**Hand-over note: flying-wing drone for a hire firm**

The customer hires camera drones to farm advisers, surveyors and search teams. Hirers throw them badly, land them in stubble and bring them back dented. He wants an electric, hand-launched flying-wing drone of 2 m span, the class his hirers are trained on. Volume, with his partner depots: 3,000 a year.

**Needs**
- Payload 1 kg, in boxes up to 85 x 60 x 45 mm.
- Mass 2.1 kg ready to fly with his largest pack, without payload; never over 3.5 kg in the air, his insurer's limit.
- 450 W of drive power at 11.1 V.
- 30 minutes at 16 m/s with payload. Safe at 20 m/s and in 3 g pull-ups.
- Flies away from a 12 m/s throw, fully loaded. While it is held, fingers stay at least 250 mm from anything that turns.
- A clear view ahead for the pilot's camera.
- Comes apart for an estate car: no piece over 1.25 m long or 0.9 m wide. One person rigs it in five minutes with one hand tool. Depots must be able to exchange a broken wing by itself.
- Dust, chaff, wet grass, up to 35 °C. No flying in rain.

**What he already owns, and it must take**
- Three-cell packs up to 170 x 65 x 35 mm, 10 Ah and 800 g, with XT60 plugs; some of 400 g.
- Autopilot with M3 holes on a 30.5 mm square.
- Video unit 44 x 38 x 15 mm; camera 19 mm wide with M2 side screws.

**Price:** 200 euros ex works with drive and servos, without his packs and electronics.

**Our side:** we have presses for plastics and foams, a machine shop, sheet-metal and laser cutting, routers, printers, a laminating bench and an electronics line. Motors, fasteners, profiles and castings come from regular suppliers.

---

## What the brief loads onto the wing

Places are in mm: x along the span, y aft from the nose, z up from the belly.

- Pack and payload at 3 g: 1.8 kg x 3 x 9.81 = 53 N on the floor.
- Each outer panel lifts up to 35 N at 3 g, taken at x = 620, y = 540.
- I design lids and controls for 22 m/s, a tenth over the brief.
- Thirty minutes from 80% of 111 Wh allows 178 W on average, all electronics included.

## Where to split it, and where to put the propeller

| Choice | Options | Decision |
|---|---|---|
| Division | One piece: 2 m, too long for the car. Two halves: the joint cuts through the bay and carries 35 N x 0.62 m = 21.7 N m. Centre and two panels: 35 N x 0.247 m = 8.6 N m at x = 373 | Three parts |
| Propeller | In front: in the camera's view, and first into the stubble. Behind: clear view, but it passes the thrower's arm | Behind |
| Wing body | Laid-up glass skins: hours of handwork, against the price. Solid bead foam: 0.71 m² x about 20 mm is 14 litres, or 2.1 kg at 150 g a litre, without the pod. Cored bead foam: more mould detail, much less mass | Cored foam |
| Controls | Four servos with driven flaps, or two on elevons that mix pitch and roll | Two, for the price |

The inboard flaps are moulded in one with the centre section and are not driven.

## A foam skin on webs

Wing and belly are hollowed to a 3.5 mm skin on 3.2 mm chordwise webs, 39 mm apart. By estimate a 30 N thumb bends the skin 1 mm. Walls this thin aren't shown to fill, least of all with the larger beads of a lighter foam: a moulding trial must settle their thickness. Upper and lower shells are glued on a plane inside the outline, so leading and trailing edges stay whole. Pockets have draft and open towards the glue plane or outwards.

The section is reflexed and its tips are washed out, which gives the nose-up moment that a tailless wing needs.

## Panels that slide on

Two carbon tubes, 10 and 12 mm outside with 1 mm walls, run across the centre at y = 405 and 480, in glued sleeves with 0.2 mm of play. The panel's lift acts 60 mm behind the rear tube, which so takes 35 x 135/75 = 63 N. At the joint that is at most 63 N x 247 mm = 15.6 N m; over the tube's 88 mm³ this gives 177 MPa. Across the open bay both tubes share 21.7 N m and some 4 N m from the centre's own lift: about 190 MPa, where carbon tube stands 500 or more.

The rear tube ends at x = 550. Beyond it, with the lift shared out by area, some 23 N centred 0.2 m further out put 4.6 N m into the 6 mm square spar: 145 MPa, without help from the foam.

A plywood tongue and one M4 screw from below keep each panel on. The servo's plug is joined by hand and laid in an open groove under the panel.

## Balance with any load

The neutral point is estimated at y = 413, so the centre of gravity belongs at 372 to 392. The payload sits close to it, between bulkheads 99 mm apart; the pack lies in front. The 800 g pack gives 392 against its stop and 374 fully forward (0.8 kg x 68 mm / 3.1 kg = 18 mm). With 1 kg of payload the figure is 381. Finger pockets at y = 352 to 390 put the throwing hand there too.

## Drive

450 W at 11.1 V is 40.5 A. A direct-drive motor of 850 rpm/V gives 0.011 N m an ampere: 0.45 N m there, and 0.56 N m at the controller's 50 A. The 13 x 6.5 inch propeller asks about 0.4 N m at 7,500 rpm and should push with 20 N standing. Two 5 x 11 mm ball bearings carry the shaft. Four M3 screws on a 44 mm circle hold the motor's cross to a 6 mm plywood firewall; 0.56 N m is 6 N at each.

The hub sits at z = 91. Tilting the drive 5° about it lowers the thrust line by 330 x tan 5° = 29 mm at the centre of gravity and leaves about 10 mm of offset.

Cooling air enters on the belly's flanks, drops its grit in a cell, and leaves round the motor.

## Elevons

Full throw of 20° at 22 m/s asks an estimated 0.14 N m at the hinge. A 12 g servo gives 0.13 N m steadily and 0.3 N m at stall. Through a 14 mm arm and a 23 mm horn that becomes 0.21 and 0.49 N m, at about 300° a second. Each elevon hangs on three pinned nylon hinge points, because a moulded foam web thick enough to fill would crack at this throw.

## Pieces and processes at 3,000 sets a year

| Pieces | Material | Process | What it asks of the shape |
|---|---|---|---|
| Centre halves, panels, covers, elevons, fins, lids, nose wedge | Bead foam | Moulded | Draft; walls thick enough to fill |
| Ribs, tongues, nut plates, bulkheads, trays, motor mount | Birch plywood | Laser-cut | Flat, with tabs and slots |
| Motor cross | Aluminium 6061-T6 | Laser-cut, countersunk | Flat |
| Collet, drive washer | Aluminium 6061-T6 | Turned | Round |
| Pushrod | Stainless spring steel | Bent, thread rolled | Bends with a radius |
| Horn; clevis, pull anchor | PA6-GF30; PA6 | Injection-moulded | Taper, even walls |
| Camera holder | PETG | Printed | Flat back to stand on |
| Power board | FR4 | Etched, soldered | Heavy copper |

Bought: tubes, spars, motor, propeller, servos, controller, hinge points, connectors, magnets, straps and screws.

## Leads

The battery feeds a power board behind the payload. Two 40 A fuses side by side carry the motor's 50 A at 63% of their rating. A 5 V converter feeds servos and autopilot; the video unit has its own fuse. The model's board still lacks fuses and converter. Leads pass the payload along the bay's walls or on the hatch's ledge, and servo leads lie in moulded channels.

The battery plug is under the hatch, too slow to reach while the motor turns. The speed controller's positive lead therefore passes through a red pull-out link in the port wing's top, beside the hatch and 440 mm ahead of the propeller. Pulled, it cuts the motor's power, but it leaves the servos alive if it is lost in flight. It goes in last, before the throw.

## Building and opening it

The waxed joiner tubes act as the jig while sleeves and ribs are glued into the upper half. The belly follows with its trays, then the motor on its mount, electronics, fins and panels.

The main hatch has a tongue in front and two magnet pairs at its tail. It holds an estimated 34 N against 20 N of air lift at 22 m/s, and opens with 24 N at its loops. The motor fairing lifts off to free the motor's screws.

## Check against the brief

| Target | Verdict |
|---|---|
| 2 m span | Met: 2,000 mm |
| Pieces under 1.25 x 0.9 m | Met: longest tube 1.10 m; centre with fins and aerial 0.79 x 0.77 m |
| 2.1 kg ready to fly | **Missed:** about 3.1 kg. Even cored, the lightest foam that we mould is too heavy. The foam pieces must come from a supplier who moulds at about 30 g a litre. The other parts' weights add up to about 1.6 kg, so a solid wing of 14 x 0.03 = 0.42 kg would leave only 0.08 kg for pod, fins and glue: some coring must stay, and mass, stiffness and balance are then to be worked out anew |
| 3.5 kg in the air with 1 kg payload | **Missed:** 4.1 kg. Within the limit it carries 0.4 kg, or 0.8 kg with a 400 g pack. The lighter foam must cure this too: 2.1 + 1 = 3.1 kg |
| Payload box | Met: 99 mm between bulkheads, 65 mm between straps, 51 mm up to the hatch's seat |
| 450 W at 11.1 V | **Missed** by estimate: motor and controller take 50 A for a short time, but the propeller's estimated 0.4 N m draws only about 36 A, or 400 W, which is also the motor's steady rating. It needs a propeller that asks 0.45 N m, and a motor rated for that steadily. The torque has to be measured first, since an eighth more than estimated would already draw about 450 W; the heavier motor at the tail then goes into the new balance |
| 30 minutes with payload | To be tested; it needs a glide ratio of about 8 if half the power reaches the air |
| 12 m/s throw | To be tested. Stall is estimated at 10.8 m/s with 4.1 kg; trim takes about 9° of the elevons' 20° |
| 3 g and 20 m/s | Tubes and spar have margin; the foam is to be tested |
| Fingers 250 mm clear | Met to the propeller: over 300 mm. **Missed** to the motor: over 260 mm from the pocket, but that holds only two fingers in its 38 mm, and of two more behind it the last comes within about 240 mm. A ridge behind the pocket must keep the hand forward |
| Camera's view | Met: no propeller ahead, and the nose lies some 60 mm below the lens |
| Packs and electronics | Met: 238 x 65 x 37 mm for the pack, 19.4 mm for the camera, a wedge 38 mm wide for the video unit; the autopilot stands on a damping pad, and its holes stay unused |
| Five minutes, one tool; panel exchange | To be tested; it takes one hex key, and a screw and a plug a side |
| Dust, wet grass, 35 °C | To be tested; motor and servos have no seals, so shielded bearings and sealed servos must be ordered |
| 200 euros | Not costed. Moulded foam, two servos and flat plywood serve it; offers and labour must be added up before release |
| 3,000 a year | Not shown: press and gluing times are to be worked out |

The model below still lacks the lighter foam, the 450 W drive, the board's fuses and converter, and the ridge behind the finger pockets, and can't be released without them. Weak spots, of which the first two are still to be cured:
- A blade that stops upright reaches 74 mm below the belly, so propellers will break in landings. It needs a folding propeller, or the buyer's answer on the cost of spares.
- After release the propeller passes the thrower's arm, and a launch drill won't prevent every hirer's mistake. The autopilot must therefore hold the motor still until the drone has cleared the arm, which isn't in the model yet; the throw test must settle the delay and the speed that it costs.
- Fins are glued in, so a broken one is a workshop repair.
- A 400 g pack without payload needs about 130 g of ballast in the nose.
- Only the battery plug, under the hatch, cuts all power; the pull-out link cuts the motor's alone.

design.py (build123d, millimetres) builds the pieces and their assembly, and ends with product, the parts list, where each made piece names the folder of its shop programs. Part 1 of 3:

FILE: design.py
"""Zeta FX-79 Buffalo: a 2 m flying wing of moulded bead foam, with one pusher propeller and two elevons."""
import functools
import math
from bisect import bisect

from build123d import *

# x runs along the span (+x is port), y aft from the nose, z up from the belly.

# ---- The skin
CHORD_Z, JOINT_X, DIHEDRAL = 50, 373, 1
LEADING = [(0, -7), (20, -6), (40, -1), (60, 11), (80, 36), (100, 72), (120, 109), (150, 149), (185, 186), (235, 226), (286, 260), (373, 308),
           (500, 369), (700, 462), (830, 521), (889, 555), (927, 593), (959, 648), (984, 724), (996, 790), (1000, 834)]
TRAILING = [(0, 696), (20, 693), (35, 683), (48, 666), (60, 649), (75, 634), (97, 620), (125, 614), (158, 614), (197, 619), (280, 635), (373, 657),
            (500, 693), (700, 751), (802, 780), (850, 795), (895, 811), (937, 828), (975, 849), (992, 858), (1000, 853)]
THICKNESS = [(0, 48), (105, 47), (195, 44), (373, 39), (800, 26), (900, 18), (960, 11), (990, 7), (1000, 4)]
# The section is reflexed and thins toward its tail, and the lift of the trailing edge washes the tips out by 2 degrees. The wing so has a nose-up
# moment (Cm0 = 0.028, or 0.014 with the pod), and cruises with its elevons within 3 degrees of neutral
TAIL_LIFT = [(0, 7), (373, 7), (800, 9), (900, 8), (960, 6), (990, 3), (1000, 1)]
CAMBER, REFLEX_FROM, THINNING, THINNING_FROM = 1.7, 0.6, 0.6, 0.35
TIP_CURL = [(0, 0), (820, 0), (860, 1), (895, 4), (930, 10), (958, 19), (980, 30), (1000, 42)]
DROOP, DROOP_LENGTH, TRAILING_EDGE = 26, 330, 3
# The pod: y, rise over the wing, x of its shoulder, x of its foot, height and half-width of the spine
POD = [(0, 7, 38, 66, 0, 8), (60, 10, 50, 82, 0, 8), (130, 15, 57, 94, 0, 8), (165, 18, 60, 99, 7, 10), (240, 25, 63, 107, 10, 12),
       (330, 32, 63, 110, 10, 14), (400, 39, 61, 109, 11, 16), (460, 46, 58, 102, 12, 19), (530, 55, 50, 86, 14, 23), (600, 60, 42, 66, 16, 27),
       (635, 60, 38, 60, 16, 28), (665, 60, 33, 54, 10, 23), (682, 58, 27, 48, 5, 16), (693, 55, 21, 41, 3, 12)]
BELLY = [(0, 11), (60, 15), (130, 21), (240, 30), (400, 35.5), (500, 34), (600, 21), (696, 2)]  # y, depth under the wing
BELLY_SHOULDER, BELLY_FOOT = 65, 125
CENTRE_STATIONS = [0, 14, 27, 39, 50, 60, 70, 81, 93, 107, 124, 145, 172, 205, 245, 290, 335, 380]
PANEL_STATIONS = [360, 430, 500, 570, 640, 710, 775, 828, 870, 903, 929, 949, 964, 976, 985, 992, 997, 1000]
CANOPY_STATIONS = [118, 134, 152, 175, 205, 245, 290, 340, 390, 440, 485, 525, 560, 592, 620, 643, 661, 675, 685, 693]
DRAFT, GLUE, SEAM = 2, 0.1, 0.4
SKIN, LAND, WALL, WEB = 3.5, 4, 4, 3.2
# The chordwise webs carry the tubes, and stand so close that a thumb's 30 N bends the skin by 1 mm, at 1.3 MPa
WEB_PITCH = 39
CENTRE_WEBS, PANEL_WEBS = range(100, 350, WEB_PITCH), range(425, 830, WEB_PITCH)
FLANK, FLANK_Z = (66, CENTRE_WEBS[0] + WEB / 2, 492, 600), 58  # beside the hatch's tail the pod's flank is steep: the coring stops at this height there, so that the skin fills

# ---- Hatches and bays. Outlines are corners (x, y, radius); those of the centre are the port half
SEAT_Z, TAIL_Y, TAIL_SEAT_Z, FAIRING_END = 66, 600, 76, 692
HATCH = [(22, 127, 40), (64, 163, 12), (82, 166, 20), (99, 183, 6), (109, 290, 750), (103, 390, 750), (89, 497, 60), (56, TAIL_Y, 2)]
HATCH_ROOM = [(140, 22), (172, 58), (190, 90), (240, 95), (290, 98), (390, 94), (460, 85), (497, 79), (550, 62), (604, 45)]  # y, half-width
SIDE_HATCH = [(95, 287, 2), (197, 326, 14), (193, 396, 14), (95, 387, 2)]
PULL_X, PULL_Y, PULL_Z, PULL_EYE, PULL_T = 60, 460, 114, 9, 3
PULL_DEPTH, PULL_FLANGE = 18, (18, 12, 2)
BAY = [(33, 137, 2), (60, 180, 30), (60, 490, 60), (36, 580, 10)]
WELL = [(39, 156, 10), (56, 185, 20), (56, 482, 20)]
NOSE_ROOM = [(41, 52, 6), (41, 175, 2)]
NOSE_RELIEF, NOSE_RELIEF_Z = (-36, 36, 108, 150, 4), 61  # in the nose room's roof: the pack goes in under it, nose first
SIDE_BAY = [(125, 310, 5), (179, 333, 5), (179, 377, 5), (125, 376, 5)]
FLOOR_Z, STEP_Z, SIDE_FLOOR_Z, NOTCH_Z, NOTCH_Y = 12, 27, 40, 58, 365
# The cooling air comes in on the belly's flanks, clear of the ground; it drops its grit in the cell behind the ramp and enters the bay by a window
INLET_X, INLET_Y, INLET_Z, WINDOW_Y = (74, 95), (185, 250, 275), (4, 31), (258, 288)
GRIP, GRIP_Z = (53, 75, 352, 390, 8), 30  # a finger pocket each side of the belly, at the balance point, for the throw
# A pair of magnets holds about 10 N. With its tongue under the nose, the main hatch holds 34 N against the 20 N with which the air lifts it at 22 m/s,
# and opens with 24 N at its loops; the air lifts the other lids with under 3 N
MAGNET_D, MAGNET_H = 8, 2
HATCH_MAGNETS, SIDE_MAGNETS, FAIRING_MAGNETS = [(66, 530)], [(116, 345), (187, 358)], [(42, 630)]
HATCH_TONGUE, HATCH_TONGUE_T = (-11, 11, 117, 135, 3), 7
DOWEL_AT, DOWEL_D, DOWEL_H = (44, 612), 7, 6  # the fairing's two moulded dowels
LEAD_PORTS = [(-66, 163), (20, 130), (82, 166)]  # where the video unit's leads enter the hatch's seam

# ---- Inside the wing
SPLIT_Z = 54
LOWER_HALF = [(46, 47, 14), (98, 120, 60), (160, 190, 200), (235, 246, 200), (385, 331, 12), (385, 574, 12), (108, 515, 12), (62, 594, 12)]
WING_COVER = [(363, 318, 12), (862, 558, 20), (862, 707, 20), (363, 553, 12)]
FRONT_Y, FRONT_D, FRONT_REACH = 405, 10, 460  # front joiner: place, diameter, half-length
REAR_Y, REAR_D, REAR_REACH = 480, 12, 550
SLEEVE_WALL, SLEEVE_PLAY, END_PLAY, CENTRE_SLEEVE_END = 0.5, 0.2, 0.15, 366  # the joiners end against bare foam, which gives by their tolerance in length
SPAR, SPAR_BORE, SPAR_ROOT, SPAR_TIP = 6, 4, (382, 497), (830, 603)
PLY, PLY_PLAY, TAB_PLAY, SLIDE_PLAY = 3, 0.2, 0.4, 0.6  # round plywood in foam, a side; in a glued slot and in a sliding one, in all
RIB_FRONT, RIB_BACK, RIB_HEIGHT, CENTRE_RIB_X, PANEL_RIB_X = 393, 506, 19, 358, 385
TONGUE_Y, TONGUE_WIDTH, TONGUE_ROOT_WIDTH, TONGUE_START, TONGUE_END, TONGUE_BEVEL, LOCK_X = 428, 20, 28, 335, 425, 1.5, 345
NUT_PLATE, NUT_PLATE_T = 26, 6
M4_BARREL, M4_FLANGE, M3_BARREL, NUT_PRESS, BLIND_FLANGE = 5.5, 15, 4.5, 0.08, 1.2  # blind nuts M4 x 6 and M3 x 5: the prongs that bite into the plywood are left off
PLUG_W, PLUG_T, PLUG_L, PIN_PITCH, PLUG_KEY = 8, 2.8, 14, 2.54, 1  # servo plugs: three pins at 2.54, with a key along one edge
SHROUD_W, SHROUD_T, SHROUD_L = 11, 4.6, 9
LEAD_Y, LEAD_EXIT_Y, LEAD_WAY_W, LEAD_WAY_Z, COAX_Y = 497, 520, 12, 46, 444.5  # the servo lead's way lets its plug through

# ---- Panel joint and fin
JOG, JOG_Y, FIN_Y, FIN_T = 6, 345, 446, 10
# height, y of the leading edge, y of the trailing edge, thickness
FIN = [(32, 356, 671, 10), (56, 399, 683, 10), (80, 442, 695, 10), (104, 485, 707, 8.5), (126, 526, 719, 8), (145, 562, 732, 8), (158, 588, 742, 8), (167, 609, 750, 7.5),
       (172, 634, 755, 7), (175, 662, 757, 6.5), (177.5, 692, 759, 5.5), (180, 722, 760, 4.5), (181.5, 746, 758, 3.5)]
FIN_FOOT = [(FIN_Y, 37, 2), (540, 40, 400), (660, 53, 100), (790, 53, 0), (790, 200, 0), (FIN_Y, 200, 0)]  # where it is cut off, flush with the wing's underside
AERIAL_Y, AERIAL_Z = 601, 145

# ---- Control surfaces, in their hinge's frame: u along the hinge, v aft, w up
ELEVON_HINGE, FLAP_HINGE = ((380, 586.5), (803, 720)), ((119, 533), (366, 584.5))
THROW, HINGE_GAP, END_GAP, NOSE_LAND = 20, 0.7, 2, 2
ELEVON_POINTS = (40, 220, 400)
POINT_D, POINT_L, POINT_SINK = 3, 20, 7
# The undriven flaps are part of the centre section: a V groove down to this height leaves their web, and a slit frees the inner end
FLAP_GROOVE, FLAP_GROOVE_DRAFT, FLAP_SLIT = -3, 8, 3.5
HORN_U, HORN_T, HORN_ARM, HORN_EYE, HORN_SEAT, HORN_FOOT, HORN_TAB, HORN_TOP = 149, 2, 23, 3.5, -3, (6, 28, 12, 1.5), (13, 24), 8
SERVO_V, SERVO_W, SERVO_ARM, ARM_HUB_T = -60, -4, 14, 2.4
ARM_T, ARM_HOLE = 1.6, 2  # the pushrod's bends pass a hole of 1.99 in an arm so thick
GROOVE_V, GROOVE_W, GROOVE_WIDTH = -61, -4, 13  # under the panel, from its root to the servo, for the lead and its plug
SERVO_L, SERVO_T, SERVO_H = 23, 12, 27  # a servo of the 12 g class
ROD_D, ROD_BEND, ROD_CROSS, ROD_TOE, ROD_THREAD = 1.8, 2.7, 3.6, 4, 12
CLEVIS_LEG, CLEVIS_BOSS, CLEVIS_H, CLEVIS_L, CLEVIS_SLOT, CLEVIS_THROAT, CLEVIS_GRIP = 1.6, 4, 4, 20, 2.4, 7, 7

# ---- Motor, mount and propeller
THRUST_Z, MOTOR_Y, MOTOR_D, MOTOR_L, SHAFT_D, SHAFT_END = 91, 655, 35, 42, 5, 57
THRUST_TILT, HUB_Y = 5, 722  # the drive is tilted about the propeller's hub, so that its thrust passes 10 mm from the centre of gravity
TUNNEL_R, OUTLET_R = 33, 23  # the air's way round firewall and bell, about 700 mm2 at its narrowest
MOTOR_HOLES, CROSS_CIRCLE, CROSS_T, CROSS_ARM, CROSS_HUB = (25, 19), 44, 3, 10, 30  # the base of a 35 mm outrunner: M3 pairs at 25 and 19
BEARING_Z, BEARING_SEAT = (0, 27), 10.99  # two 685 bearings, 5 x 11 x 5, pressed in
FIREWALL_T, MOUNT_W, MOUNT_Z, MOUNT_FRONT, MOUNT_BACK, CHEEK_TOP = 6, 54, 61, 603, 656, 98
FIREWALL_TAB, BASE_TAB, FOOT_TAB = (74, 90), (616, 636), 16
COLLET_Z, COLLET_NOSE, COLLET_D, TAPER_L, COLLET_BODY, COLLET_L, COLLET_BORE, COLLET_SLIT, PROP_THREAD = 44, 10, 8, 9, 16, 38, 14, 0.8, 6
COLLET_SLIT_L, COLLET_THREAD_L, COLLET_SLOT = 10, 16, 1.2
DRIVER_D, DRIVER_WAIST, DRIVER_BORE, DRIVER_START, DRIVER_END, DRIVER_RIM = 18, 14, 8.2, 2, 17, 4
M3_CLEAR, M3_SINK = 3.4, 6.8  # clearance hole, and the countersink for ISO 10642
PROP_D, PROP_PITCH, HUB_D, HUB_T, PROP_ANGLE = 330, 165, 20, 11, 3  # 13 x 6.5 inches
BLADE = [(7, 13, 7), (18, 15, 5.5), (35, 22, 4), (60, 28, 3.2), (90, 27, 2.6), (120, 22, 2), (145, 15, 1.5), (159, 9, 1.1), (PROP_D / 2, 4, 0.8)]  # radius, chord, thickness

# ---- Equipment
PACK, PACK_Y, PAD, PAD_X = (65, 170, 35), 124, (16, 230, 2), 22.5
BULKHEAD_Y, BULKHEAD_W, BULKHEAD_H, BULKHEAD_TAB = (PACK_Y + PACK[1], 396), 120, 30, (22, 14)  # before and behind the payload; tabs: place, width
PAYLOAD_Y = (sum(BULKHEAD_Y) + PLY) / 2
STRAP_Y, SPARE_STRAP_Y, PAYLOAD_STRAP_Y, STRAP_W, STRAP_T = (165, 255), 194, (PAYLOAD_Y - 24, PAYLOAD_Y + 24), 20, 1
BATTERY_TRAY = [(40, 55, 9), (40, 404, 4)]
EQUIPMENT_TRAY = (84, 408, 476)
BOARD_Y, BOARD_W, BOARD_L, BOARD_T, BOARD_CORNER, BOARD_HOLES, SPACER_H = 442, 72, 54, 1.6, 3, (64, 46), 10
XT60_AT, XT60_PITCH = [(-16, -20), (-16, 20)], 7.2
SERVO_HEADER_AT, THROTTLE_HEADER_AT, XH_PITCH, XH_FLOOR, XH_PLUG_H = [(22.5, 22), (2.5, 22)], (12.5, 22), 2.5, 1.5, 8  # JST XH: three ways for a servo, two for the throttle
DATA_SOCKET_AT, VIDEO_SOCKET_AT = (31, 8), (21, -22)
PILOT_AT, PILOT_HOLES, PILOT_PAD = (23, 516), 30.5, (26, 26, 3)  # the usual 30.5 mm square of M3 holes
ESC, ESC_X, ESC_Y = (30, 62, 12), -16, 505
LINK_AT, LINK_Z, LINK_GRIP = (124, 268), 57, 22  # the pull-out link in the controller's positive lead: in the port wing's top, beside the main hatch
BULLET_D, BULLET_L, BULLET_Y, BULLET_PITCH = 5, 20, 605, 6  # 3.5 mm bullet pairs in their sleeves
# The satellite receiver has no compass, which the hatch's magnets would blind: the autopilot steers by its course over the ground
GPS_AT, RADIO_AT, TELEMETRY_AT, VIDEO_AERIAL_AT = (151, 354), (-168, 356), (-141, 349), (48, 215)

# ---- On the nose
WEDGE_W, WEDGE_FRONT, WEDGE_BACK, WEDGE_Z = 38, 22, 114, 88
VIDEO, VIDEO_Y, BAND_Y, BAND_W, BAND_REACH = (38, 44, 15), 90, 90, 13, 38
CAMERA, CAMERA_Y, LENS_D, LENS_L = 19, 15, 14, 13  # a 19 mm camera with M2 side screws
HOLDER_W, HOLDER_FRONT, HOLDER_BACK, CAMERA_SCREW_Y = 26, 18, 50, 25

TRAY_Z, BULLET_Z = FLOOR_Z + PLY, MOUNT_Z + PLY + BULLET_D / 2
BOARD_Z, PACK_Z = TRAY_Z + SPACER_H, TRAY_Z + PAD[2]
CAMERA_Z = WEDGE_Z + HOLDER_W / 2
FIREWALL_Y = MOTOR_Y - CROSS_T
TUBES = [(FRONT_Y, FRONT_D), (REAR_Y, REAR_D)]
tan = lambda degrees: math.tan(math.radians(degrees))


# ================================================================ Shapes that many pieces use
def read(rows, at, column=1):
    """A smooth curve through a table's rows, which never overshoots them."""
    at = min(max(at, rows[0][0]), rows[-1][0])
    k = min(bisect([r[0] for r in rows], at), len(rows) - 1) - 1
    rate = lambda i: (rows[i + 1][column] - rows[i][column]) / (rows[i + 1][0] - rows[i][0])

    def slope(i):
        p, q = rate(max(i - 1, 0)), rate(min(i, len(rows) - 2))
        return 2 * p * q / (p + q) if p * q > 0 else 0

    h = rows[k + 1][0] - rows[k][0]
    t = (at - rows[k][0]) / h
    return (1 + 2 * t) * (1 - t) ** 2 * rows[k][column] + t * (1 - t) ** 2 * h * slope(k) + t * t * (3 - 2 * t) * rows[k + 1][column] + t * t * (t - 1) * h * slope(k + 1)


def whole(half):
    """A symmetric outline from its port half."""
    return half + [(-x, y, r) for x, y, r in half[::-1]]


def oblong(x0, x1, y0, y1, radius=0):
    return [(x0, y0, radius), (x1, y0, radius), (x1, y1, radius), (x0, y1, radius)]


def outline(corners, grow=0, z=0):
    """A closed wire of lines and arcs through corners (x, y, radius), moved outward by grow."""
    points = [Vector(x, y, z) for x, y, _ in corners]
    way = math.copysign(1, sum(a.cross(b).Z for a, b in zip(points, points[1:] + points[:1])))
    bends = []
    for k, (here, (_, _, radius)) in enumerate(zip(points, corners)):
        a, b = (here - points[k - 1]).normalized(), (points[(k + 1) % len(points)] - here).normalized()
        here += Vector(a.Y + b.Y, -a.X - b.X) * (way * grow / (1 + a.dot(b)))
        if radius:
            radius += grow * way * math.copysign(1, a.cross(b).Z)
            half = math.acos(a.dot(b)) / 2
            bends.append((here - a * radius * math.tan(half), here + (b - a).normalized() * radius * (1 / math.cos(half) - 1), here + b * radius * math.tan(half)))
        else:
            bends.append((here,))
    edges = []
    for bend, after in zip(bends, bends[1:] + bends[:1]):
        edges += [Edge.make_three_point_arc(*bend)] if len(bend) > 1 else []
        edges.append(Edge.make_line(bend[-1], after[0]))
    return Wire(edges)


def drafted(corners, start, end, draft=DRAFT, grow=0, true_at=None, on=Plane.XY):
    """A prism from height start to end that widens on its way by the draft. The outline is true at start, or at true_at."""
    shift = lambda z: grow + tan(draft) * (z - (start if true_at is None else true_at)) * math.copysign(1, end - start)
    return Solid.make_loft([on * outline(corners, shift(z), z) for z in (start, end)], ruled=True)


def rod(d, start, way, length):
    """A round bar from start along way."""
    way = Vector(way).normalized()
    return Solid.make_cylinder(d / 2, length, Plane(start, x_dir=(0, 0, 1) if way.Z == 0 else None, z_dir=way))


def peg(d, x, y, start, end):
    """The room of a round core pin that stands from height end to start, where it is d across."""
    return Solid.make_cone(d / 2, d / 2 + abs(end - start) * tan(1), abs(end - start), Plane((x, y, start), z_dir=(0, 0, end - start)))


def channel(path, width, start, end):
    """A drafted groove along a path of (x, y)."""
    path = [Vector(p) for p in path]
    ways = [(b - a).normalized() for a, b in zip(path, path[1:])]
    sides = [Vector(a.Y + b.Y, -a.X - b.X) * (width / 2 / (1 + a.dot(b))) for a, b in zip(ways[:1] + ways, ways + ways[-1:])]
    corners = [p + s for p, s in zip(path, sides)] + [p - s for p, s in zip(path[::-1], sides[::-1])]
    return drafted([(p.X, p.Y, 0) for p in corners], start, end)


def both(solids):
    """Port features and their starboard images."""
    return [*solids, *(s.mirror(Plane.YZ) for s in solids)]


def pair(spots):
    return [(side * x, y) for side in (1, -1) for x, y in spots]


def starboard_of(port):
    with BuildPart() as image:
        add(port.mirror(Plane.YZ))
    return image.part


# ================================================================ The skin
def ramp(x, start, end, first, last):
    """1 on the centre line, falling to 0 between start and end, with a blend at each."""
    soft = lambda v, r: r * math.log1p(math.exp(min(v / r, 200)))
    one = lambda v: (soft(v - start, first) - soft(v - end, last)) / (end - start) if v < end + 20 * last else 1
    return 1 - one(x) - one(-x)


def chord_z(x):
    return CHORD_Z + max(abs(x) - JOINT_X, 0) * tan(DIHEDRAL) + read(TIP_CURL, abs(x))


def droop(y):
    return DROOP * max(1 - y / DROOP_LENGTH, 0) ** 2


def closing(d, length):
    """A quarter ellipse that rises from 0 at an edge to 1 at that length from it."""
    return math.sqrt(max(1 - max(1 - d / length, 0) ** 2, 0))


def chord_share(x, y):
    front, back = read(LEADING, abs(x)), read(TRAILING, abs(x))
    return min(max((y - front) / (back - front), 0), 1)


def mean_z(x, y):
    """Height of the section's mean line."""
    t = chord_share(x, y)
    return chord_z(x) - droop(y) + CAMBER * read(THICKNESS, abs(x)) * t * (1 - t) * (REFLEX_FROM - t) + read(TAIL_LIFT, abs(x)) * t


def skin_z(x, y, side, canopy=False):
    """Height of the top (side 1) or the underside (-1): a reflexed four-digit section with the pod blended in."""
    front, back, thick = (read(rows, abs(x)) for rows in (LEADING, TRAILING, THICKNESS))
    t = chord_share(x, y)
    half = 5 * thick * (0.2969 * t ** 0.5 - 0.126 * t - 0.3516 * t ** 2 + 0.2843 * t ** 3 - 0.1036 * t ** 4) * (1 - THINNING * (max(t - THINNING_FROM, 0) / (1 - THINNING_FROM)) ** 2)
    z = mean_z(x, y) + side * (half + TRAILING_EDGE / 2 * t ** 0.5 * (1 - thick / THICKNESS[0][1] * (1 - t)))
    ends = closing(y - front, 45) * (1 if canopy else closing(back - y, 22))
    if side < 0:
        return z - ends * read(BELLY, y) * ramp(x, BELLY_SHOULDER, BELLY_FOOT, 10, 10)
    rise, shoulder, foot, spine, width = (read(POD, y, k) for k in range(1, 6))
    return z + ends * rise * ramp(x, shoulder, foot, 3.5, 7) + (spine * ramp(x, 1, width, 1.2, 2) if canopy else 0)


def aerofoil(x, count):
    front, back = read(LEADING, abs(x)), read(TRAILING, abs(x))
    ys = [front + (back - front) * (1 - math.cos(2.6 * k / count)) / (1 - math.cos(2.6)) for k in range(count + 1)]
    points = [(x, y, skin_z(x, y, 1)) for y in ys[::-1]] + [(x, y, skin_z(x, y, -1)) for y in ys[1:]]
    return Wire([Edge.make_spline(points, parameters=list(range(len(points)))), Edge.make_line(points[-1], points[0])])


@functools.cache
def centre_skin():
    return Solid.make_loft([aerofoil(x, 22) for x in [-v for v in CENTRE_STATIONS[:0:-1]] + CENTRE_STATIONS])


@functools.cache
def panel_skin():
    return Solid.make_loft([aerofoil(x, 14) for x in PANEL_STATIONS])


@functools.cache
def canopy_skin():
    """The top of the pod with its spine: the main hatch and the motor fairing are cut from it."""
    wires = []
    for y in CANOPY_STATIONS:
        shoulder, foot, width = (read(POD, y, k) for k in (2, 3, 5))
        xs = [width * k / 5 for k in range(6)] + [width + (shoulder - width) * k / 4 for k in range(1, 5)] + [shoulder + (foot - shoulder) * k / 6 for k in range(1, 9)]
        points = [(x, y, skin_z(x, y, 1, True)) for x in [-v for v in xs[:0:-1]] + xs]
        low = [points[-1], (xs[-1], y, 20), (-xs[-1], y, 20), points[0]]
        wires.append(Wire([Edge.make_spline(points, parameters=list(range(len(points)))), *(Edge.make_line(a, b) for a, b in zip(low, low[1:]))]))
    return Solid.make_loft(wires)


@functools.cache
def inner_skin(stations, reach):
    """The room inside the skin, from just behind the leading edge to that share of the chord where the section gets thin."""
    wires = []
    for x in stations:
        front, back = read(LEADING, x), read(TRAILING, x)
        ys = [front + 12 + (reach * (back - front) - 12) * (k / 11) ** 1.5 for k in range(12)]
        top, bottom = ([(x, y, skin_z(x, y, side) - side * SKIN) for y in ys] for side in (1, -1))
        wires.append(Wire([*(Edge.make_spline(points, parameters=list(range(12))) for points in (top, bottom)), Edge.make_line(top[0], bottom[0]), Edge.make_line(top[-1], bottom[-1])]))
    return Solid.make_loft(wires)


# ================================================================ Frames
SPANWISE, PANEL_UP = Vector(1, 0, tan(DIHEDRAL)).normalized(), Vector(-tan(DIHEDRAL), 0, 1).normalized()
SPLIT_PLANE = Plane.XY.offset(SPLIT_Z)
COVER_PLANE = Plane((0, 0, SPLIT_Z - JOINT_X * tan(DIHEDRAL)), x_dir=SPANWISE, z_dir=PANEL_UP)
FIN_PLANE = Plane(Vector(JOINT_X, 0, CHORD_Z) - PANEL_UP * CHORD_Z, x_dir=SPANWISE, z_dir=PANEL_UP)
MOUNT = Plane(Pos(0, HUB_Y, THRUST_Z) * Rot(THRUST_TILT, 0, 0) * Pos(0, -HUB_Y, -THRUST_Z))  # the sizes of motor and mount hold in this frame
MOTOR_PLANE = Plane(MOUNT.from_local_coords((0, MOTOR_Y, THRUST_Z)), x_dir=(1, 0, 0), z_dir=MOUNT.y_dir)


def hinge_frame(ends, up):
    """The frame of a hinge line, its length, and the slope of a streamwise cut in it."""
    a, b = (Vector(x, y, mean_z(x, y)) for x, y in ends)
    return Plane(a, x_dir=b - a, z_dir=up - up.project_to_line(b - a)), (b - a).length, (b.Y - a.Y) / (b.X - a.X)


ELEVON, ELEVON_L, ELEVON_SWEEP = hinge_frame(ELEVON_HINGE, PANEL_UP)
FLAP, FLAP_L, _ = hinge_frame(FLAP_HINGE, Vector(0, 0, 1))
SPAR_WAY = Vector(SPAR_TIP) - Vector(SPAR_ROOT)
SPAR_PLANE = Plane(COVER_PLANE.from_local_coords(SPAR_ROOT), x_dir=SPANWISE * SPAR_WAY.X + Vector(0, SPAR_WAY.Y, 0), z_dir=PANEL_UP)
ROD_WAY = Vector(0, -SERVO_V, -HORN_ARM - SERVO_W + SERVO_ARM)  # from the servo arm's hole to the horn's
ROD_OFFSET = 2 * ROD_BEND + ROD_CROSS
CLEVIS_HEAD, CLEVIS_TIP = CLEVIS_SLOT / 2 + CLEVIS_LEG, -CLEVIS_SLOT / 2 - CLEVIS_BOSS  # its two outer faces
ROD_L = ROD_WAY.length - CLEVIS_L + CLEVIS_GRIP
ARM_U, ARM_Z = HORN_U - ROD_OFFSET / 2, 4  # the arm's middle plane: along the hinge, and over the servo's case
SERVO_FOOT = ARM_U - ARM_Z - SERVO_H
SERVO_PLUG = Vector(SERVO_FOOT - 2 * PLUG_L, GROOVE_V, GROOVE_W - SHROUD_T / 2)  # where the servo's own lead meets the centre section's
LEAD_GROOVE = oblong(-40, SERVO_FOOT - 1, GROOVE_V - GROOVE_WIDTH / 2, GROOVE_V + GROOVE_WIDTH / 2)
SERVO_ROOM = oblong(SERVO_FOOT - 3, HORN_U + 3, SERVO_V - 13, SERVO_V + 23)


def in_frame(frame, at, x=(1, 0, 0), z=(0, 0, 1)):
    """A plane given in a frame's own coordinates."""
    way = lambda d: frame.from_local_coords(d) - frame.origin
    return Plane(frame.from_local_coords(at), x_dir=way(x), z_dir=way(z))


def sides(plane, flat):
    """The port place of a piece and its starboard place; flat is the piece's axis that is square to its own plane of symmetry."""
    image = lambda v: Vector(-v.X, v.Y, v.Z)
    return [plane.location, Plane(image(plane.origin), x_dir=image(plane.x_dir) * (-1 if flat == "x" else 1), z_dir=image(plane.z_dir) * (-1 if flat == "z" else 1)).location]


# ================================================================ Features that foam pieces share
def hinge_holes(frame, places, way):
    """Drilled and countersunk holes for hinge points: where each starts, and its direction."""
    return [(frame.from_local_coords((u, way * HINGE_GAP, 0)), frame.y_dir * way) for u in places]


def drilled(holes):
    with BuildPart() as drill:
        with BuildSketch(Plane.XZ):
            Polygon((0, -1), (POINT_SINK / 2 + 1, -1), (POINT_D / 2, (POINT_SINK - POINT_D) / 2), (POINT_D / 2, POINT_L), (0, POINT_L + POINT_D / 2 * tan(31)), align=None)
        revolve(axis=Axis.Z)
    return [drill.part.solid().moved(Plane(at, z_dir=way).location) for at, way in holes]


def magnet_seats(spots, way, seat=SEAT_Z):
    return [peg(MAGNET_D + GLUE, x, y, seat + way * MAGNET_H, seat - way) for x, y in spots]


def hatch_seat():
    return drafted(whole(HATCH), SEAT_Z, 140, 1, SEAM / 2)


def bays():
    return [drafted(whole(BAY), STEP_Z, SEAT_Z + 2, true_at=SEAT_Z), *both([drafted(SIDE_BAY, SIDE_FLOOR_Z, SEAT_Z + 2, true_at=SEAT_Z)])]


def cells(inner, rim, webs, solid_at, caps, on, way, draft):
    """The hollows above (way 1) or below a glue plane: all inside the rim's land and the skin, but for the webs, the walls round outlines that stay solid, and the caps over pockets from outside."""
    block = lambda corners, margin: drafted(corners, -2 * way, way * 56, draft, margin, 0, on)
    with BuildPart() as hollow:
        add(drafted(rim, -way, way * 55, -draft, -LAND, on=on))
        for solid in [*(block(corners, WALL) for corners in solid_at), *caps]:
            add(solid, mode=Mode.SUBTRACT)
        add([block(oblong(x, x + WEB, 60, 760), 0) for x in webs], mode=Mode.SUBTRACT)
        add(inner, mode=Mode.INTERSECT)
    return [cell for cell in hollow.solids() if cell.volume > 1000]


def grip_cap():
    return drafted(oblong(*GRIP), GRIP_Z + WALL, -6, DRAFT, WALL)


def inlet_ramp(x0, x1, end, lift, grow):
    """A wedge whose sloping top lies so far over the ramp of the air inlet."""
    (start, lip, _), (low, high) = INLET_Y, INLET_Z
    front = lambda z: start + (z - lift - low) * (lip - start) / (high - low)
    return Solid.make_loft([outline(oblong(x0, x1, front(min(z, high + lift)), end), (high - z) * tan(3), z) for z in (-2, high + lift, *([high + grow] if grow else []))], ruled=True)


def centre_cells(way):
    solid_at = [oblong(-400, 42, 0, 700), whole(BAY), oblong(-60, 58, 30, 190), SIDE_BAY, oblong(JOINT_X - JOG, 400, 280, 600), oblong(CENTRE_RIB_X, 400, RIB_FRONT, RIB_BACK),
                oblong(CENTRE_RIB_X - NUT_PLATE, 400, TONGUE_Y - NUT_PLATE / 2, TONGUE_Y + NUT_PLATE / 2)]
    if way > 0:
        solid_at += [oblong(-100, CENTRE_WEBS[0] - 3, 30, 205), *(oblong(x - 4, x + 4, y - 4, y + 4) for x, y in HATCH_MAGNETS + SIDE_MAGNETS),
                     oblong(LINK_AT[0] - 20, LINK_AT[0] + 4, LINK_AT[1] - 8, LINK_AT[1] + 8)]
        caps = [*(drafted(seat, SEAT_Z - SKIN, 125, DRAFT, WALL) for seat in (whole(HATCH), SIDE_HATCH)), drafted(oblong(*FLANK), FLANK_Z, 100)]
    else:
        caps = [grip_cap(), inlet_ramp(BAY[1][0] + 1, CENTRE_WEBS[0] + 1, INLET_Y[1] + WALL, WALL, 0)]
    return Compound(both(cells(inner_skin(tuple(x for x in CENTRE_STATIONS if x >= 39), 0.89), whole(LOWER_HALF), CENTRE_WEBS, solid_at, caps, SPLIT_PLANE, way, 1)))


def panel_cells(way):
    flat = lambda corners: [(*tuple(COVER_PLANE.to_local_coords(ELEVON.from_local_coords((x, y, 0))))[:2], 0) for x, y, _ in corners]
    solid_at = [oblong(340, JOINT_X + FIN_T / 2 + 1, 280, 600), oblong(340, PANEL_RIB_X + PLY, RIB_FRONT, RIB_BACK), flat(SERVO_ROOM),
                *(oblong(reach - 16, reach + 1, y - d / 2, y + d / 2) for (y, d), reach in zip(TUBES, (FRONT_REACH, REAR_REACH)))]
    if way < 0:
        solid_at += [oblong(340, TONGUE_END - 2, TONGUE_Y - TONGUE_ROOT_WIDTH / 2, TONGUE_Y + TONGUE_ROOT_WIDTH / 2), flat(LEAD_GROOVE)]
    return Compound(cells(inner_skin(tuple(x for x in PANEL_STATIONS if x <= 870), 0.75), WING_COVER, PANEL_WEBS, solid_at, [], COVER_PLANE, way, 1 + DIHEDRAL))


def joint_cut(side, start, end):
    """What lies beyond the panel joint, for the centre (side 1) or the panel (-1): the jog at the front, and the fin's slot behind."""
    x, y, far = JOINT_X - side * SEAM / 2, JOG_Y + side * SEAM / 2, JOINT_X + side * 30
    slot, front = JOINT_X - side * (FIN_T / 2 + (GLUE if side > 0 else SEAM)), FIN_Y - 3.5
    return drafted([(x - JOG, 280, 0), (x - JOG, y, 0), (x, y, 0), (x, front, 0), (slot, front, 0), (slot, 690, 0), (far, 690, 0), (far, 280, 0)], start, end, DIHEDRAL,
                   true_at=CHORD_Z if side * (end - start) > 0 else SPLIT_Z)


def rib_slot(x, way):
    return drafted(oblong(x, x + PLY, RIB_FRONT, RIB_BACK), SPLIT_Z + way * (RIB_HEIGHT / 2 + GLUE), SPLIT_Z - way * 2, 1, GLUE)


def motor_tub():
    """The bed of the motor's mount, open to the bay in front."""
    return drafted(oblong(-MOUNT_W / 2, MOUNT_W / 2, 570, MOUNT_BACK + 10), 40, 80, 1, GLUE, SPLIT_Z).split(MOUNT.offset(MOUNT_Z))


def bed_d(d):
    return d + 2 * (SLEEVE_WALL + GLUE)


def centre_beds():
    return [rod(bed_d(d), (-385, y, SPLIT_Z), (1, 0, 0), 770) for y, d in TUBES]


def panel_beds():
    return [rod(bed_d(d), (355, y, SPLIT_Z), (1, 0, 0), reach + END_PLAY - 355) for (y, d), reach in zip(TUBES, (FRONT_REACH, REAR_REACH))]


def spar_bed(way):
    return drafted(oblong(-12, SPAR_WAY.length, -SPAR / 2, SPAR / 2), way * (SPAR / 2 + GLUE), -way * 2, 2.5, GLUE, on=SPAR_PLANE)


def control_surface(skin, frame, corners):
    """A blank cut from the skin, drafted both ways from its hinge plane, with a nose that is bevelled for its throw."""
    with BuildPart() as slab:
        add(Solid.make_loft([frame * outline(corners, -abs(w) * tan(2.5), w) for w in (-22, 0, 22)], ruled=True))
        with BuildSketch(in_frame(frame, (-40, 0, 0), x=(0, 1, 0), z=(1, 0, 0))):
            back = HINGE_GAP + (25 - NOSE_LAND / 2) * tan(THROW)
            Polygon((-10, -25), (back, -25), (HINGE_GAP, -NOSE_LAND / 2), (HINGE_GAP, NOSE_LAND / 2), (back, 25), (-10, 25), align=None)
        extrude(amount=560, mode=Mode.SUBTRACT)
        add(skin, mode=Mode.INTERSECT)
    return slab.part.solid()


# ================================================================ Foam pieces
# Each *_form gives the piece's blank, the pockets that open upward and those that open downward.
def foam_piece(form, holes=()):
    blank, upward, downward = form
    with BuildPart() as piece:
        add(blank)
        for pocket in [*upward, *downward, *drilled(holes)]:
            add(pocket, mode=Mode.SUBTRACT)
    return piece.part


def upper_half_form():
    flap = [drafted(oblong(FLAP_SLIT, FLAP_L + 20, -HINGE_GAP, HINGE_GAP), FLAP_GROOVE, 25, FLAP_GROOVE_DRAFT, on=FLAP), drafted(oblong(END_GAP - FLAP_SLIT, END_GAP, -3, 110), -25, 25, 1, true_at=0, on=FLAP)]
    side_bay = [drafted(SIDE_HATCH, SEAT_Z, 100, 1, SEAM / 2), drafted(oblong(50, 130, NOTCH_Y - 5, NOTCH_Y + 5), NOTCH_Z, SEAT_Z + 1)]
    tail = [drafted(oblong(-90, 90, TAIL_Y - 1, 710), TAIL_SEAT_Z, 130, 1), motor_tub(), drafted(oblong(-16, 16, MOUNT_BACK, 710), MOTOR_PLANE.origin.Z - OUTLET_R, 80, 30),
            *magnet_seats(pair(FAIRING_MAGNETS), -1, TAIL_SEAT_Z), *(peg(DOWEL_D + SEAM, x, y, TAIL_SEAT_Z - DOWEL_H - 0.5, TAIL_SEAT_Z + 1) for x, y in pair([DOWEL_AT]))]
    lead_ports = [channel([(x * 1.015, y - 5), (x * 0.7, y + 40)], 4, NOTCH_Z, 100) for x, y in LEAD_PORTS]
    link_x, link_y = LINK_AT
    link = [drafted(oblong(link_x - 4.1, link_x + 4.1, link_y - 7.8, link_y + 7.8), LINK_Z, 100, DRAFT, GLUE),
            drafted(oblong(link_x - 2.5, link_x + 2.5, link_y - 6.2, link_y + 6.2), SPLIT_Z - 1, LINK_Z + 1)]  # the socket's seat, and the way of its leads
    upward = [hatch_seat(), *bays(), *tail, *lead_ports, *link, *both([joint_cut(1, 20, 100), *flap, *side_bay]), Compound(magnet_seats(pair(HATCH_MAGNETS + SIDE_MAGNETS), -1))]
    nut_room = [drafted(oblong(CENTRE_RIB_X - NUT_PLATE, CENTRE_RIB_X + 1, TONGUE_Y - NUT_PLATE / 2, TONGUE_Y + NUT_PLATE / 2), SPLIT_Z + NUT_PLATE_T, SPLIT_Z - 1, DRAFT, PLY_PLAY),
                peg(M4_FLANGE + 1, LOCK_X, TONGUE_Y, SPLIT_Z + NUT_PLATE_T + 4, SPLIT_Z),
                drafted(oblong(CENTRE_RIB_X + 2, 380, TONGUE_Y - TONGUE_WIDTH / 2, TONGUE_Y + TONGUE_WIDTH / 2), SPLIT_Z + SEAM, SPLIT_Z - 1, DRAFT, SEAM)]
    x0, x1, y0, y1, _ = HATCH_TONGUE
    tongue_slot = drafted(oblong(x0, x1, y0 - 2, y1 + 8), SEAT_Z + GLUE, SPLIT_Z - 1, DRAFT, SEAM)
    downward = [drafted(whole(LOWER_HALF), SPLIT_Z, -5, 1, PLY_PLAY), centre_cells(1), tongue_slot, drafted(oblong(*NOSE_RELIEF), NOSE_RELIEF_Z, SPLIT_Z - 1),
                Compound(centre_beds()), *both([rib_slot(CENTRE_RIB_X, 1), *nut_room])]
    return centre_skin(), upward, downward


def make_upper_half():
    """The centre section with the whole of its leading and trailing edges, the flaps, the hatch seats, the side bays and the motor's tub."""
    return foam_piece(upper_half_form())


def lower_half_form():
    blank = centre_skin() & drafted(whole(LOWER_HALF), SPLIT_Z, -5, -1)
    main_bay, *side_bays = bays()
    rooms = [room.cut(*both([grip_cap()])) for room in (main_bay, drafted(whole(WELL), FLOOR_Z, STEP_Z + 1))]
    under_straps = [(ys[0] - 13, ys[1] + 13) for ys in (STRAP_Y, PAYLOAD_STRAP_Y)]
    reliefs = [drafted(oblong(-37, 37, y0, y1, 4), FLOOR_Z - 2, FLOOR_Z + 1) for y0, y1 in [*under_straps, (EQUIPMENT_TRAY[1] + 6, EQUIPMENT_TRAY[2] - 6)]]
    grooves = [drafted(oblong(-BULKHEAD_W / 2, BULKHEAD_W / 2, y, y + PLY), TRAY_Z, SPLIT_Z + 1, 1, GLUE) for y in BULKHEAD_Y]
    ways = [channel([(48, LEAD_Y), (262, LEAD_Y), (325, LEAD_EXIT_Y), (380, LEAD_EXIT_Y)], LEAD_WAY_W, LEAD_WAY_Z, SPLIT_Z + 1), channel([(50, COAX_Y), (380, COAX_Y)], 4, SPLIT_Z - 4, SPLIT_Z + 1),
            drafted(oblong(TONGUE_START - 1, 380, TONGUE_Y - TONGUE_WIDTH / 2, TONGUE_Y + TONGUE_WIDTH / 2), SPLIT_Z - PLY - SEAM, SPLIT_Z + 1, DRAFT, SEAM),
            drafted(oblong(50, 70, *WINDOW_Y), STEP_Z + 3, SPLIT_Z + 1)]
    upward = [*rooms, *side_bays, drafted(whole(NOSE_ROOM), FLOOR_Z, SPLIT_Z + 1),
              drafted(oblong(CENTRE_WEBS[0] - 2, CENTRE_WEBS[0] + 6, LINK_AT[1] - 7, LINK_AT[1] + 7), 39, SPLIT_Z + 1),  # the link's leads pass the first web here
              Compound(reliefs), Compound(grooves), motor_tub(), centre_cells(-1), Compound(centre_beds()), *both([rib_slot(CENTRE_RIB_X, -1), *ways])]
    return blank, upward, both([joint_cut(1, SPLIT_Z + 1, 20), inlet_ramp(*INLET_X, INLET_Y[2], 0, WALL + 1), drafted(oblong(*GRIP), GRIP_Z, -5), peg(11, LOCK_X, TONGUE_Y, SPLIT_Z - 2, 25)])


def make_lower_half():
    """The belly: the bay's floor, the cooling inlets, the finger pockets, and the lower beds of sleeves, ribs and leads."""
    return foam_piece(lower_half_form())


def main_hatch_form():
    blank = (canopy_skin() & drafted(whole(HATCH), SEAT_Z, 140, -1, -SEAM / 2)) + drafted(oblong(*HATCH_TONGUE), SEAT_Z, SEAT_Z - HATCH_TONGUE_T, -5)

    def vault(y, width):
        shoulder, spine = min(read(POD, y, 2) - 6, width - 8), read(POD, y, 5) - 3
        half = [(width + 1, y, SEAT_Z - 4), (width, y, max(skin_z(width + 4, y, 1) - SKIN, SEAT_Z + 2)), (shoulder, y, skin_z(shoulder + 4, y, 1) - SKIN),
                (spine, y, skin_z(spine, y, 1) - SKIN)]
        return Wire.make_polygon([*half, (0, y, skin_z(3, y, 1, True) - SKIN - 0.5), *((-x, y, z) for x, y, z in half[::-1])])

    with BuildPart() as room:
        add(Solid.make_loft([vault(*row) for row in HATCH_ROOM], ruled=True))
        add(drafted(oblong(-120, 120, HATCH_ROOM[0][0] + 0.5, 620), SEAT_Z - 3, 130, -DRAFT), mode=Mode.INTERSECT)
        bosses = [drafted(oblong(x - 8, x + 40, y - 8, y + 8, 6), SEAT_Z - 6, 130) for x, y in HATCH_MAGNETS] + [drafted(oblong(PULL_X - 10, PULL_X + 40, PULL_Y - 13, PULL_Y + 13, 4), PULL_Z - PULL_DEPTH - 1, 130)]
        add(both(bosses), mode=Mode.SUBTRACT)
    pull_slot = drafted(oblong(PULL_X - PULL_T / 2, PULL_X + PULL_T / 2, PULL_Y - PULL_EYE / 2, PULL_Y + PULL_EYE / 2), PULL_Z, PULL_Z - PULL_DEPTH - 1, 1, GLUE)
    length, width, _ = PULL_FLANGE
    pull_seat = drafted(oblong(PULL_X - width / 2, PULL_X + width / 2, PULL_Y - length / 2, PULL_Y + length / 2), PULL_Z - PULL_DEPTH, PULL_Z - PULL_DEPTH - 10, DRAFT, PLY_PLAY)
    return blank, [], [room.part.solid(), *both([pull_slot, pull_seat]), *magnet_seats(pair(HATCH_MAGNETS), 1)]


def make_main_hatch():
    """Its tongue goes under the nose, and two magnets hold its tail down."""
    return foam_piece(main_hatch_form())


def side_hatch_form():
    return centre_skin() & drafted(SIDE_HATCH, SEAT_Z, 100, -1, -SEAM / 2), [drafted(whole(HATCH), SEAT_Z - 2, 102, 1, SEAM / 2, SEAT_Z)], magnet_seats(SIDE_MAGNETS, 1)


@functools.cache
def make_port_side_hatch():
    return foam_piece(side_hatch_form())


def make_starboard_side_hatch():
    return starboard_of(make_port_side_hatch())


def motor_fairing_form():
    blank = canopy_skin() & drafted(oblong(-90, 90, TAIL_Y + SEAM, FAIRING_END), TAIL_SEAT_Z, 140, -1)
    blank += [peg(DOWEL_D, x, y, TAIL_SEAT_Z - DOWEL_H, TAIL_SEAT_Z + 1) for x, y in pair([DOWEL_AT])]
    axis_z = MOUNT.from_local_coords((0, FAIRING_END, THRUST_Z)).Z

    def arch(y, r):
        foot = r + (axis_z - TAIL_SEAT_Z + 2) * tan(DRAFT)
        corners = [(r, y, axis_z), (foot, y, TAIL_SEAT_Z - 2), (-foot, y, TAIL_SEAT_Z - 2), (-r, y, axis_z)]
        return Wire([Edge.make_three_point_arc(corners[3], (0, y, axis_z + r), corners[0]), *(Edge.make_line(a, b) for a, b in zip(corners, corners[1:]))])

    return blank, [], [Solid.make_loft([arch(TAIL_Y - 2, TUNNEL_R), arch(MOTOR_Y + 7, TUNNEL_R), arch(FAIRING_END + 2, OUTLET_R)], ruled=True), *magnet_seats(pair(FAIRING_MAGNETS), 1, TAIL_SEAT_Z)]


def make_motor_fairing():
    """Its tunnel leads the cooling air out round the motor, and its dowels keep it from the propeller. It lifts off, and a key then reaches the motor's four cross screws from behind."""
    return foam_piece(motor_fairing_form())


def panel_form():
    elevon_room = drafted([(-45, -HINGE_GAP, 0), (ELEVON_L, -HINGE_GAP, 0), (ELEVON_L + 110 * ELEVON_SWEEP, 110, 0), (-45, 110, 0)], -22, 22, 2.5, true_at=0, on=ELEVON)
    downward = [joint_cut(-1, 100, 20), drafted(WING_COVER, 0, -30, 2.5, PLY_PLAY, on=COVER_PLANE), panel_cells(1), Compound(panel_beds()), spar_bed(1), rib_slot(PANEL_RIB_X, 1),
                drafted(SERVO_ROOM, SERVO_W + SERVO_T / 2, -3, 2.5, on=ELEVON)]
    return panel_skin(), [elevon_room], downward


def panel_holes():
    return hinge_holes(ELEVON, ELEVON_POINTS, -1)


@functools.cache
def make_port_panel():
    return foam_piece(panel_form(), panel_holes())


def make_starboard_panel():
    return starboard_of(make_port_panel())


def wing_cover_form():
    """It closes the panel from below, and has an open groove for the servo's lead and plug, and a window through which the servo comes out."""
    blank = panel_skin() & drafted(WING_COVER, 0, -30, -2.5, on=COVER_PLANE)
    top = ARM_U - ARM_Z
    window = [drafted(LEAD_GROOVE, GROOVE_W, -23, 2.5, on=ELEVON), drafted(oblong(SERVO_FOOT - 3, top - 5, SERVO_V - SERVO_T / 2, SERVO_V + SERVO_L - SERVO_T / 2), 3, -25, 2.5, PLY_PLAY, on=ELEVON),
              drafted(oblong(top - 10, HORN_U + 3, SERVO_V - 13, SERVO_V + 23), 3.5, -24, 2.5, on=ELEVON)]
    throats = [drafted(oblong(354, reach + END_PLAY, y - bed_d(d) / 2, y + bed_d(d) / 2), SPLIT_Z, SPLIT_Z + 8, DRAFT, GLUE) for (y, d), reach in zip(TUBES, (FRONT_REACH, REAR_REACH))]
    tongue_bed = drafted(oblong(360, TONGUE_END, TONGUE_Y - TONGUE_ROOT_WIDTH / 2, TONGUE_Y + TONGUE_ROOT_WIDTH / 2), SPLIT_Z - PLY, SPLIT_Z + 3, DRAFT, PLY_PLAY)
    return blank, [panel_cells(-1), Compound(panel_beds()), Compound(throats), spar_bed(-1), rib_slot(PANEL_RIB_X, -1), tongue_bed], [joint_cut(-1, 100, 20), *window]


@functools.cache
def make_port_wing_cover():
    return foam_piece(wing_cover_form())


def make_starboard_wing_cover():
    return starboard_of(make_port_wing_cover())


def elevon_form():
    ends = [(u + v * ELEVON_SWEEP, v, 0) for u, v in ((0, -5), (ELEVON_L - END_GAP, -5), (ELEVON_L - END_GAP, 100), (0, 100))]
    front, back, width, _ = HORN_FOOT
    horn_seat = drafted(oblong(HORN_U - width / 2, HORN_U + width / 2, front, back), HORN_SEAT, -14, 2.5, PLY_PLAY, on=ELEVON)
    horn_slot = drafted(oblong(HORN_U - HORN_T / 2, HORN_U + HORN_T / 2, *HORN_TAB), 10, HORN_SEAT - 1, 2, GLUE, on=ELEVON)
    return control_surface(panel_skin(), ELEVON, ends), [], [horn_seat, horn_slot]


def elevon_holes():
    return hinge_holes(ELEVON, ELEVON_POINTS, 1)


@functools.cache
def make_port_elevon():
    return foam_piece(elevon_form(), elevon_holes())


def make_starboard_elevon():
    return starboard_of(make_port_elevon())


def fin_form():
    """The fin lies flat: x aft, y up, z across. Its foot stands in the panel joint, where the rear joiner and the servo's lead pass through it."""
    def section(height, front, back, thick, count=16):
        ys = [front + (back - front) * (1 - math.cos(2.2 * k / count)) / (1 - math.cos(2.2)) for k in range(count + 1)]
        half = lambda y: closing(y - front, min(30, (back - front) / 2)) * (TRAILING_EDGE + (thick - TRAILING_EDGE) * (1 - max(1 - (back - y) / min(70, (back - front) / 2), 0) ** 2)) / 2
        points = [(y, height, half(y)) for y in ys[::-1]] + [(y, height, -half(y)) for y in ys[1:]]
        return Wire([Edge.make_spline(points, parameters=list(range(len(points)))), Edge.make_line(points[-1], points[0])])

    blank = Solid.make_loft([section(*row) for row in FIN]) & drafted(FIN_FOOT, -FIN_T, FIN_T, -1, true_at=0)
    return blank, [peg(REAR_D + SEAM, REAR_Y, SPLIT_Z, -FIN_T, FIN_T), drafted(oblong(LEAD_EXIT_Y - LEAD_WAY_W / 2, LEAD_EXIT_Y + LEAD_WAY_W / 2, LEAD_WAY_Z, SPLIT_Z - 2, 1), -FIN_T, FIN_T, 1)], []


def make_fin():
    return foam_piece(fin_form())


def nose_wedge_form():
    with BuildPart() as block:
        add(drafted(oblong(-WEDGE_W / 2, WEDGE_W / 2, WEDGE_FRONT, WEDGE_BACK, 4), WEDGE_Z, 35, -DRAFT))
        add(centre_skin().moved(Pos(0, 0, GLUE)), mode=Mode.SUBTRACT)
    return block.part.solid(), [], []

def make_nose_wedge():
    """A level stand on the sloping nose for the video unit and the camera."""
    return foam_piece(nose_wedge_form())


# ================================================================ Plywood
def make_rib():
    """Ties the sleeves, the tongue and the spar together. x is aft, y up from the sleeves' axes."""
    spar_y = SPAR_ROOT[1] + (PANEL_RIB_X + PLY / 2 - SPAR_ROOT[0]) * SPAR_WAY.Y / SPAR_WAY.X
    with BuildPart() as rib:
        with BuildSketch():
            add(Face(outline(oblong(RIB_FRONT, RIB_BACK, -RIB_HEIGHT / 2, RIB_HEIGHT / 2, 2))))
            for y, d in TUBES:
                with Locations((y, 0)):
                    Circle(bed_d(d) / 2, mode=Mode.SUBTRACT)
            with Locations((COAX_Y, -2)):
                Circle(2, mode=Mode.SUBTRACT)
            with Locations((460, 0)):
                SlotOverall(18, 10, mode=Mode.SUBTRACT)
            with Locations((TONGUE_Y, -PLY / 2)):
                Rectangle(TONGUE_WIDTH + SLIDE_PLAY, PLY + SLIDE_PLAY, mode=Mode.SUBTRACT)
            with Locations((spar_y, 0.25)):
                Rectangle(SPAR + 1.3, SPAR + TAB_PLAY, mode=Mode.SUBTRACT)
        extrude(amount=PLY)
    return rib.part


def make_tongue():
    """Its shoulders bear on the panel's rib, its bevel leads it under the nut plate, and the screw's slot lets the panel be pushed home."""
    shoulder = PANEL_RIB_X + PLY
    half = [(TONGUE_START, TONGUE_WIDTH / 2, 6), (shoulder, TONGUE_WIDTH / 2, 0), (shoulder, TONGUE_ROOT_WIDTH / 2, 0), (TONGUE_END, TONGUE_ROOT_WIDTH / 2, 3)]
    with BuildPart() as tongue:
        with BuildSketch():
            add(Face(outline([(x - LOCK_X, -y, r) for x, y, r in half] + [(x - LOCK_X, y, r) for x, y, r in half[::-1]])))
            SlotOverall(6.5, 4.5, mode=Mode.SUBTRACT)
        extrude(amount=PLY)
        with BuildSketch(Plane.XZ):
            tip = TONGUE_START - LOCK_X
            Polygon((tip, PLY - TONGUE_BEVEL), (tip + TONGUE_BEVEL, PLY), (tip, PLY), align=None)
        extrude(amount=TONGUE_WIDTH, both=True, mode=Mode.SUBTRACT)
    return tongue.part


def make_nut_plate():
    with BuildPart() as plate:
        with BuildSketch():
            RectangleRounded(NUT_PLATE, NUT_PLATE, 2)
            Circle(M4_BARREL / 2, mode=Mode.SUBTRACT)
        extrude(amount=NUT_PLATE_T)
    return plate.part


def make_battery_tray():
    """It carries the pack and, between the two bulkheads, the payload.

    The neutral point is at y = 413, and the centre of gravity belongs at 372 to 392. With the pack against its stop, the front bulkhead, it is at 392;
    the pack's 68 mm of travel only bring it forward, to 374. A payload of 1 kg brings it from 392 to 381, which asks 9 degrees of elevon at 12 m/s under power.
    A pack of 400 g goes right forward, with 130 g of stick-on weights ahead of it in the nose room.
    """
    place, width = BULKHEAD_TAB
    with BuildPart() as tray:
        with BuildSketch():
            add(Face(outline(whole(BATTERY_TRAY))))
            with Locations(*pair([(PACK[0] / 2 + 1.5, y) for y in (*STRAP_Y, SPARE_STRAP_Y, *PAYLOAD_STRAP_Y)])):
                RectangleRounded(3.4, STRAP_W + 2, 1, mode=Mode.SUBTRACT)
            with Locations(*pair([(place, y + PLY / 2) for y in BULKHEAD_Y])):
                Rectangle(width + TAB_PLAY, PLY + TAB_PLAY, mode=Mode.SUBTRACT)
            with Locations((0, 174)), GridLocations(1, 77, 1, 3):
                SlotOverall(69, 26, rotation=90, mode=Mode.SUBTRACT)
            with Locations(*[(0, y) for y in PAYLOAD_STRAP_Y]):
                SlotOverall(50, 22, mode=Mode.SUBTRACT)
        extrude(amount=PLY)
    return tray.part


def make_bulkhead():
    """Its tabs stand in the tray and its ends in the bay's walls; the cooling air passes its windows. y is up from the tray."""
    place, width = BULKHEAD_TAB
    with BuildPart() as bulkhead:
        with BuildSketch():
            add(Face(outline(oblong(-BULKHEAD_W / 2, BULKHEAD_W / 2, 0, BULKHEAD_H, 2))))
            with GridLocations(2 * place, 1, 2, 1):
                Rectangle(width, 2 * PLY)
            with Locations((0, BULKHEAD_H / 2)), GridLocations(36, 1, 3, 1):
                SlotOverall(28, 14, mode=Mode.SUBTRACT)
        extrude(amount=PLY)
    return bulkhead.part


def spacer_places():
    return [(i * BOARD_HOLES[0] / 2, BOARD_Y + j * BOARD_HOLES[1] / 2) for j in (-1, 1) for i in (-1, 1)]


def make_equipment_tray():
    width, front, back = EQUIPMENT_TRAY
    with BuildPart() as tray:
        with BuildSketch():
            add(Face(outline(oblong(-width / 2, width / 2, front, back, 6))))
            with Locations(*spacer_places()):
                Circle(M3_CLEAR / 2, mode=Mode.SUBTRACT)
            with Locations((0, BOARD_Y)):
                RectangleRounded(46, 48, 6, mode=Mode.SUBTRACT)
        extrude(amount=PLY)
    return tray.part


def cross_places(radius=CROSS_CIRCLE / 2):
    return [(radius * math.cos(math.radians(a)), radius * math.sin(math.radians(a))) for a in (45, 135, 225, 315)]


def make_firewall():
    """About the motor's axis: blind nuts, a hole for the shaft's end, three for air and a slot for the phase leads."""
    inside, foot = MOUNT_W / 2 - PLY, MOUNT_Z + PLY - THRUST_Z
    with BuildPart() as wall:
        with BuildSketch():
            Circle(MOUNT_W / 2)
            Rectangle(2 * inside, 2 * MOUNT_W, mode=Mode.INTERSECT)
            Rectangle(2 * inside, -foot, align=(Align.CENTER, Align.MAX))
            with Locations((0, sum(FIREWALL_TAB) / 2 - THRUST_Z)):
                Rectangle(MOUNT_W, FIREWALL_TAB[1] - FIREWALL_TAB[0])
            with Locations((0, foot)):
                Rectangle(FOOT_TAB, 2 * PLY)
            Circle(6, mode=Mode.SUBTRACT)
            with Locations(*cross_places()):
                Circle(M3_BARREL / 2, mode=Mode.SUBTRACT)
            with Locations((-17, 0), (17, 0), (0, 18.5)):
                Circle(4, mode=Mode.SUBTRACT)
            with Locations((0, -20)):
                SlotOverall(13, 6, mode=Mode.SUBTRACT)
        extrude(amount=FIREWALL_T)
    return wall.part


def make_mount_base():
    inside = MOUNT_W / 2 - PLY
    with BuildPart() as base:
        with BuildSketch():
            add(Face(outline(oblong(-inside, inside, MOUNT_FRONT, MOUNT_BACK))))
            with Locations((0, sum(BASE_TAB) / 2)):
                Rectangle(MOUNT_W, BASE_TAB[1] - BASE_TAB[0])
            with Locations((0, FIREWALL_Y - FIREWALL_T / 2)):
                Rectangle(FOOT_TAB + TAB_PLAY, FIREWALL_T + TAB_PLAY, mode=Mode.SUBTRACT)
        extrude(amount=PLY)
    return base.part


def make_mount_cheek():
    """x is aft, y up."""
    with BuildPart() as cheek:
        with BuildSketch():
            add(Face(outline([(MOUNT_FRONT, MOUNT_Z, 0), (MOUNT_BACK, MOUNT_Z, 0), (MOUNT_BACK, CHEEK_TOP, 3), (MOUNT_BACK - 16, CHEEK_TOP, 6), (MOUNT_FRONT, MOUNT_Z + 13, 4)])))
            with Locations((FIREWALL_Y - FIREWALL_T / 2, sum(FIREWALL_TAB) / 2)):
                Rectangle(FIREWALL_T + TAB_PLAY, FIREWALL_TAB[1] - FIREWALL_TAB[0] + TAB_PLAY, mode=Mode.SUBTRACT)
            with Locations((sum(BASE_TAB) / 2, MOUNT_Z)):
                Rectangle(BASE_TAB[1] - BASE_TAB[0] + TAB_PLAY, 2 * PLY + TAB_PLAY, mode=Mode.SUBTRACT)
            with Locations((632, 77)):
                Circle(6, mode=Mode.SUBTRACT)
        extrude(amount=PLY)
    return cheek.part


# ================================================================ Propeller drive
def motor_places():
    return [cross_places(MOTOR_HOLES[k % 2] / 2)[k] for k in range(4)]
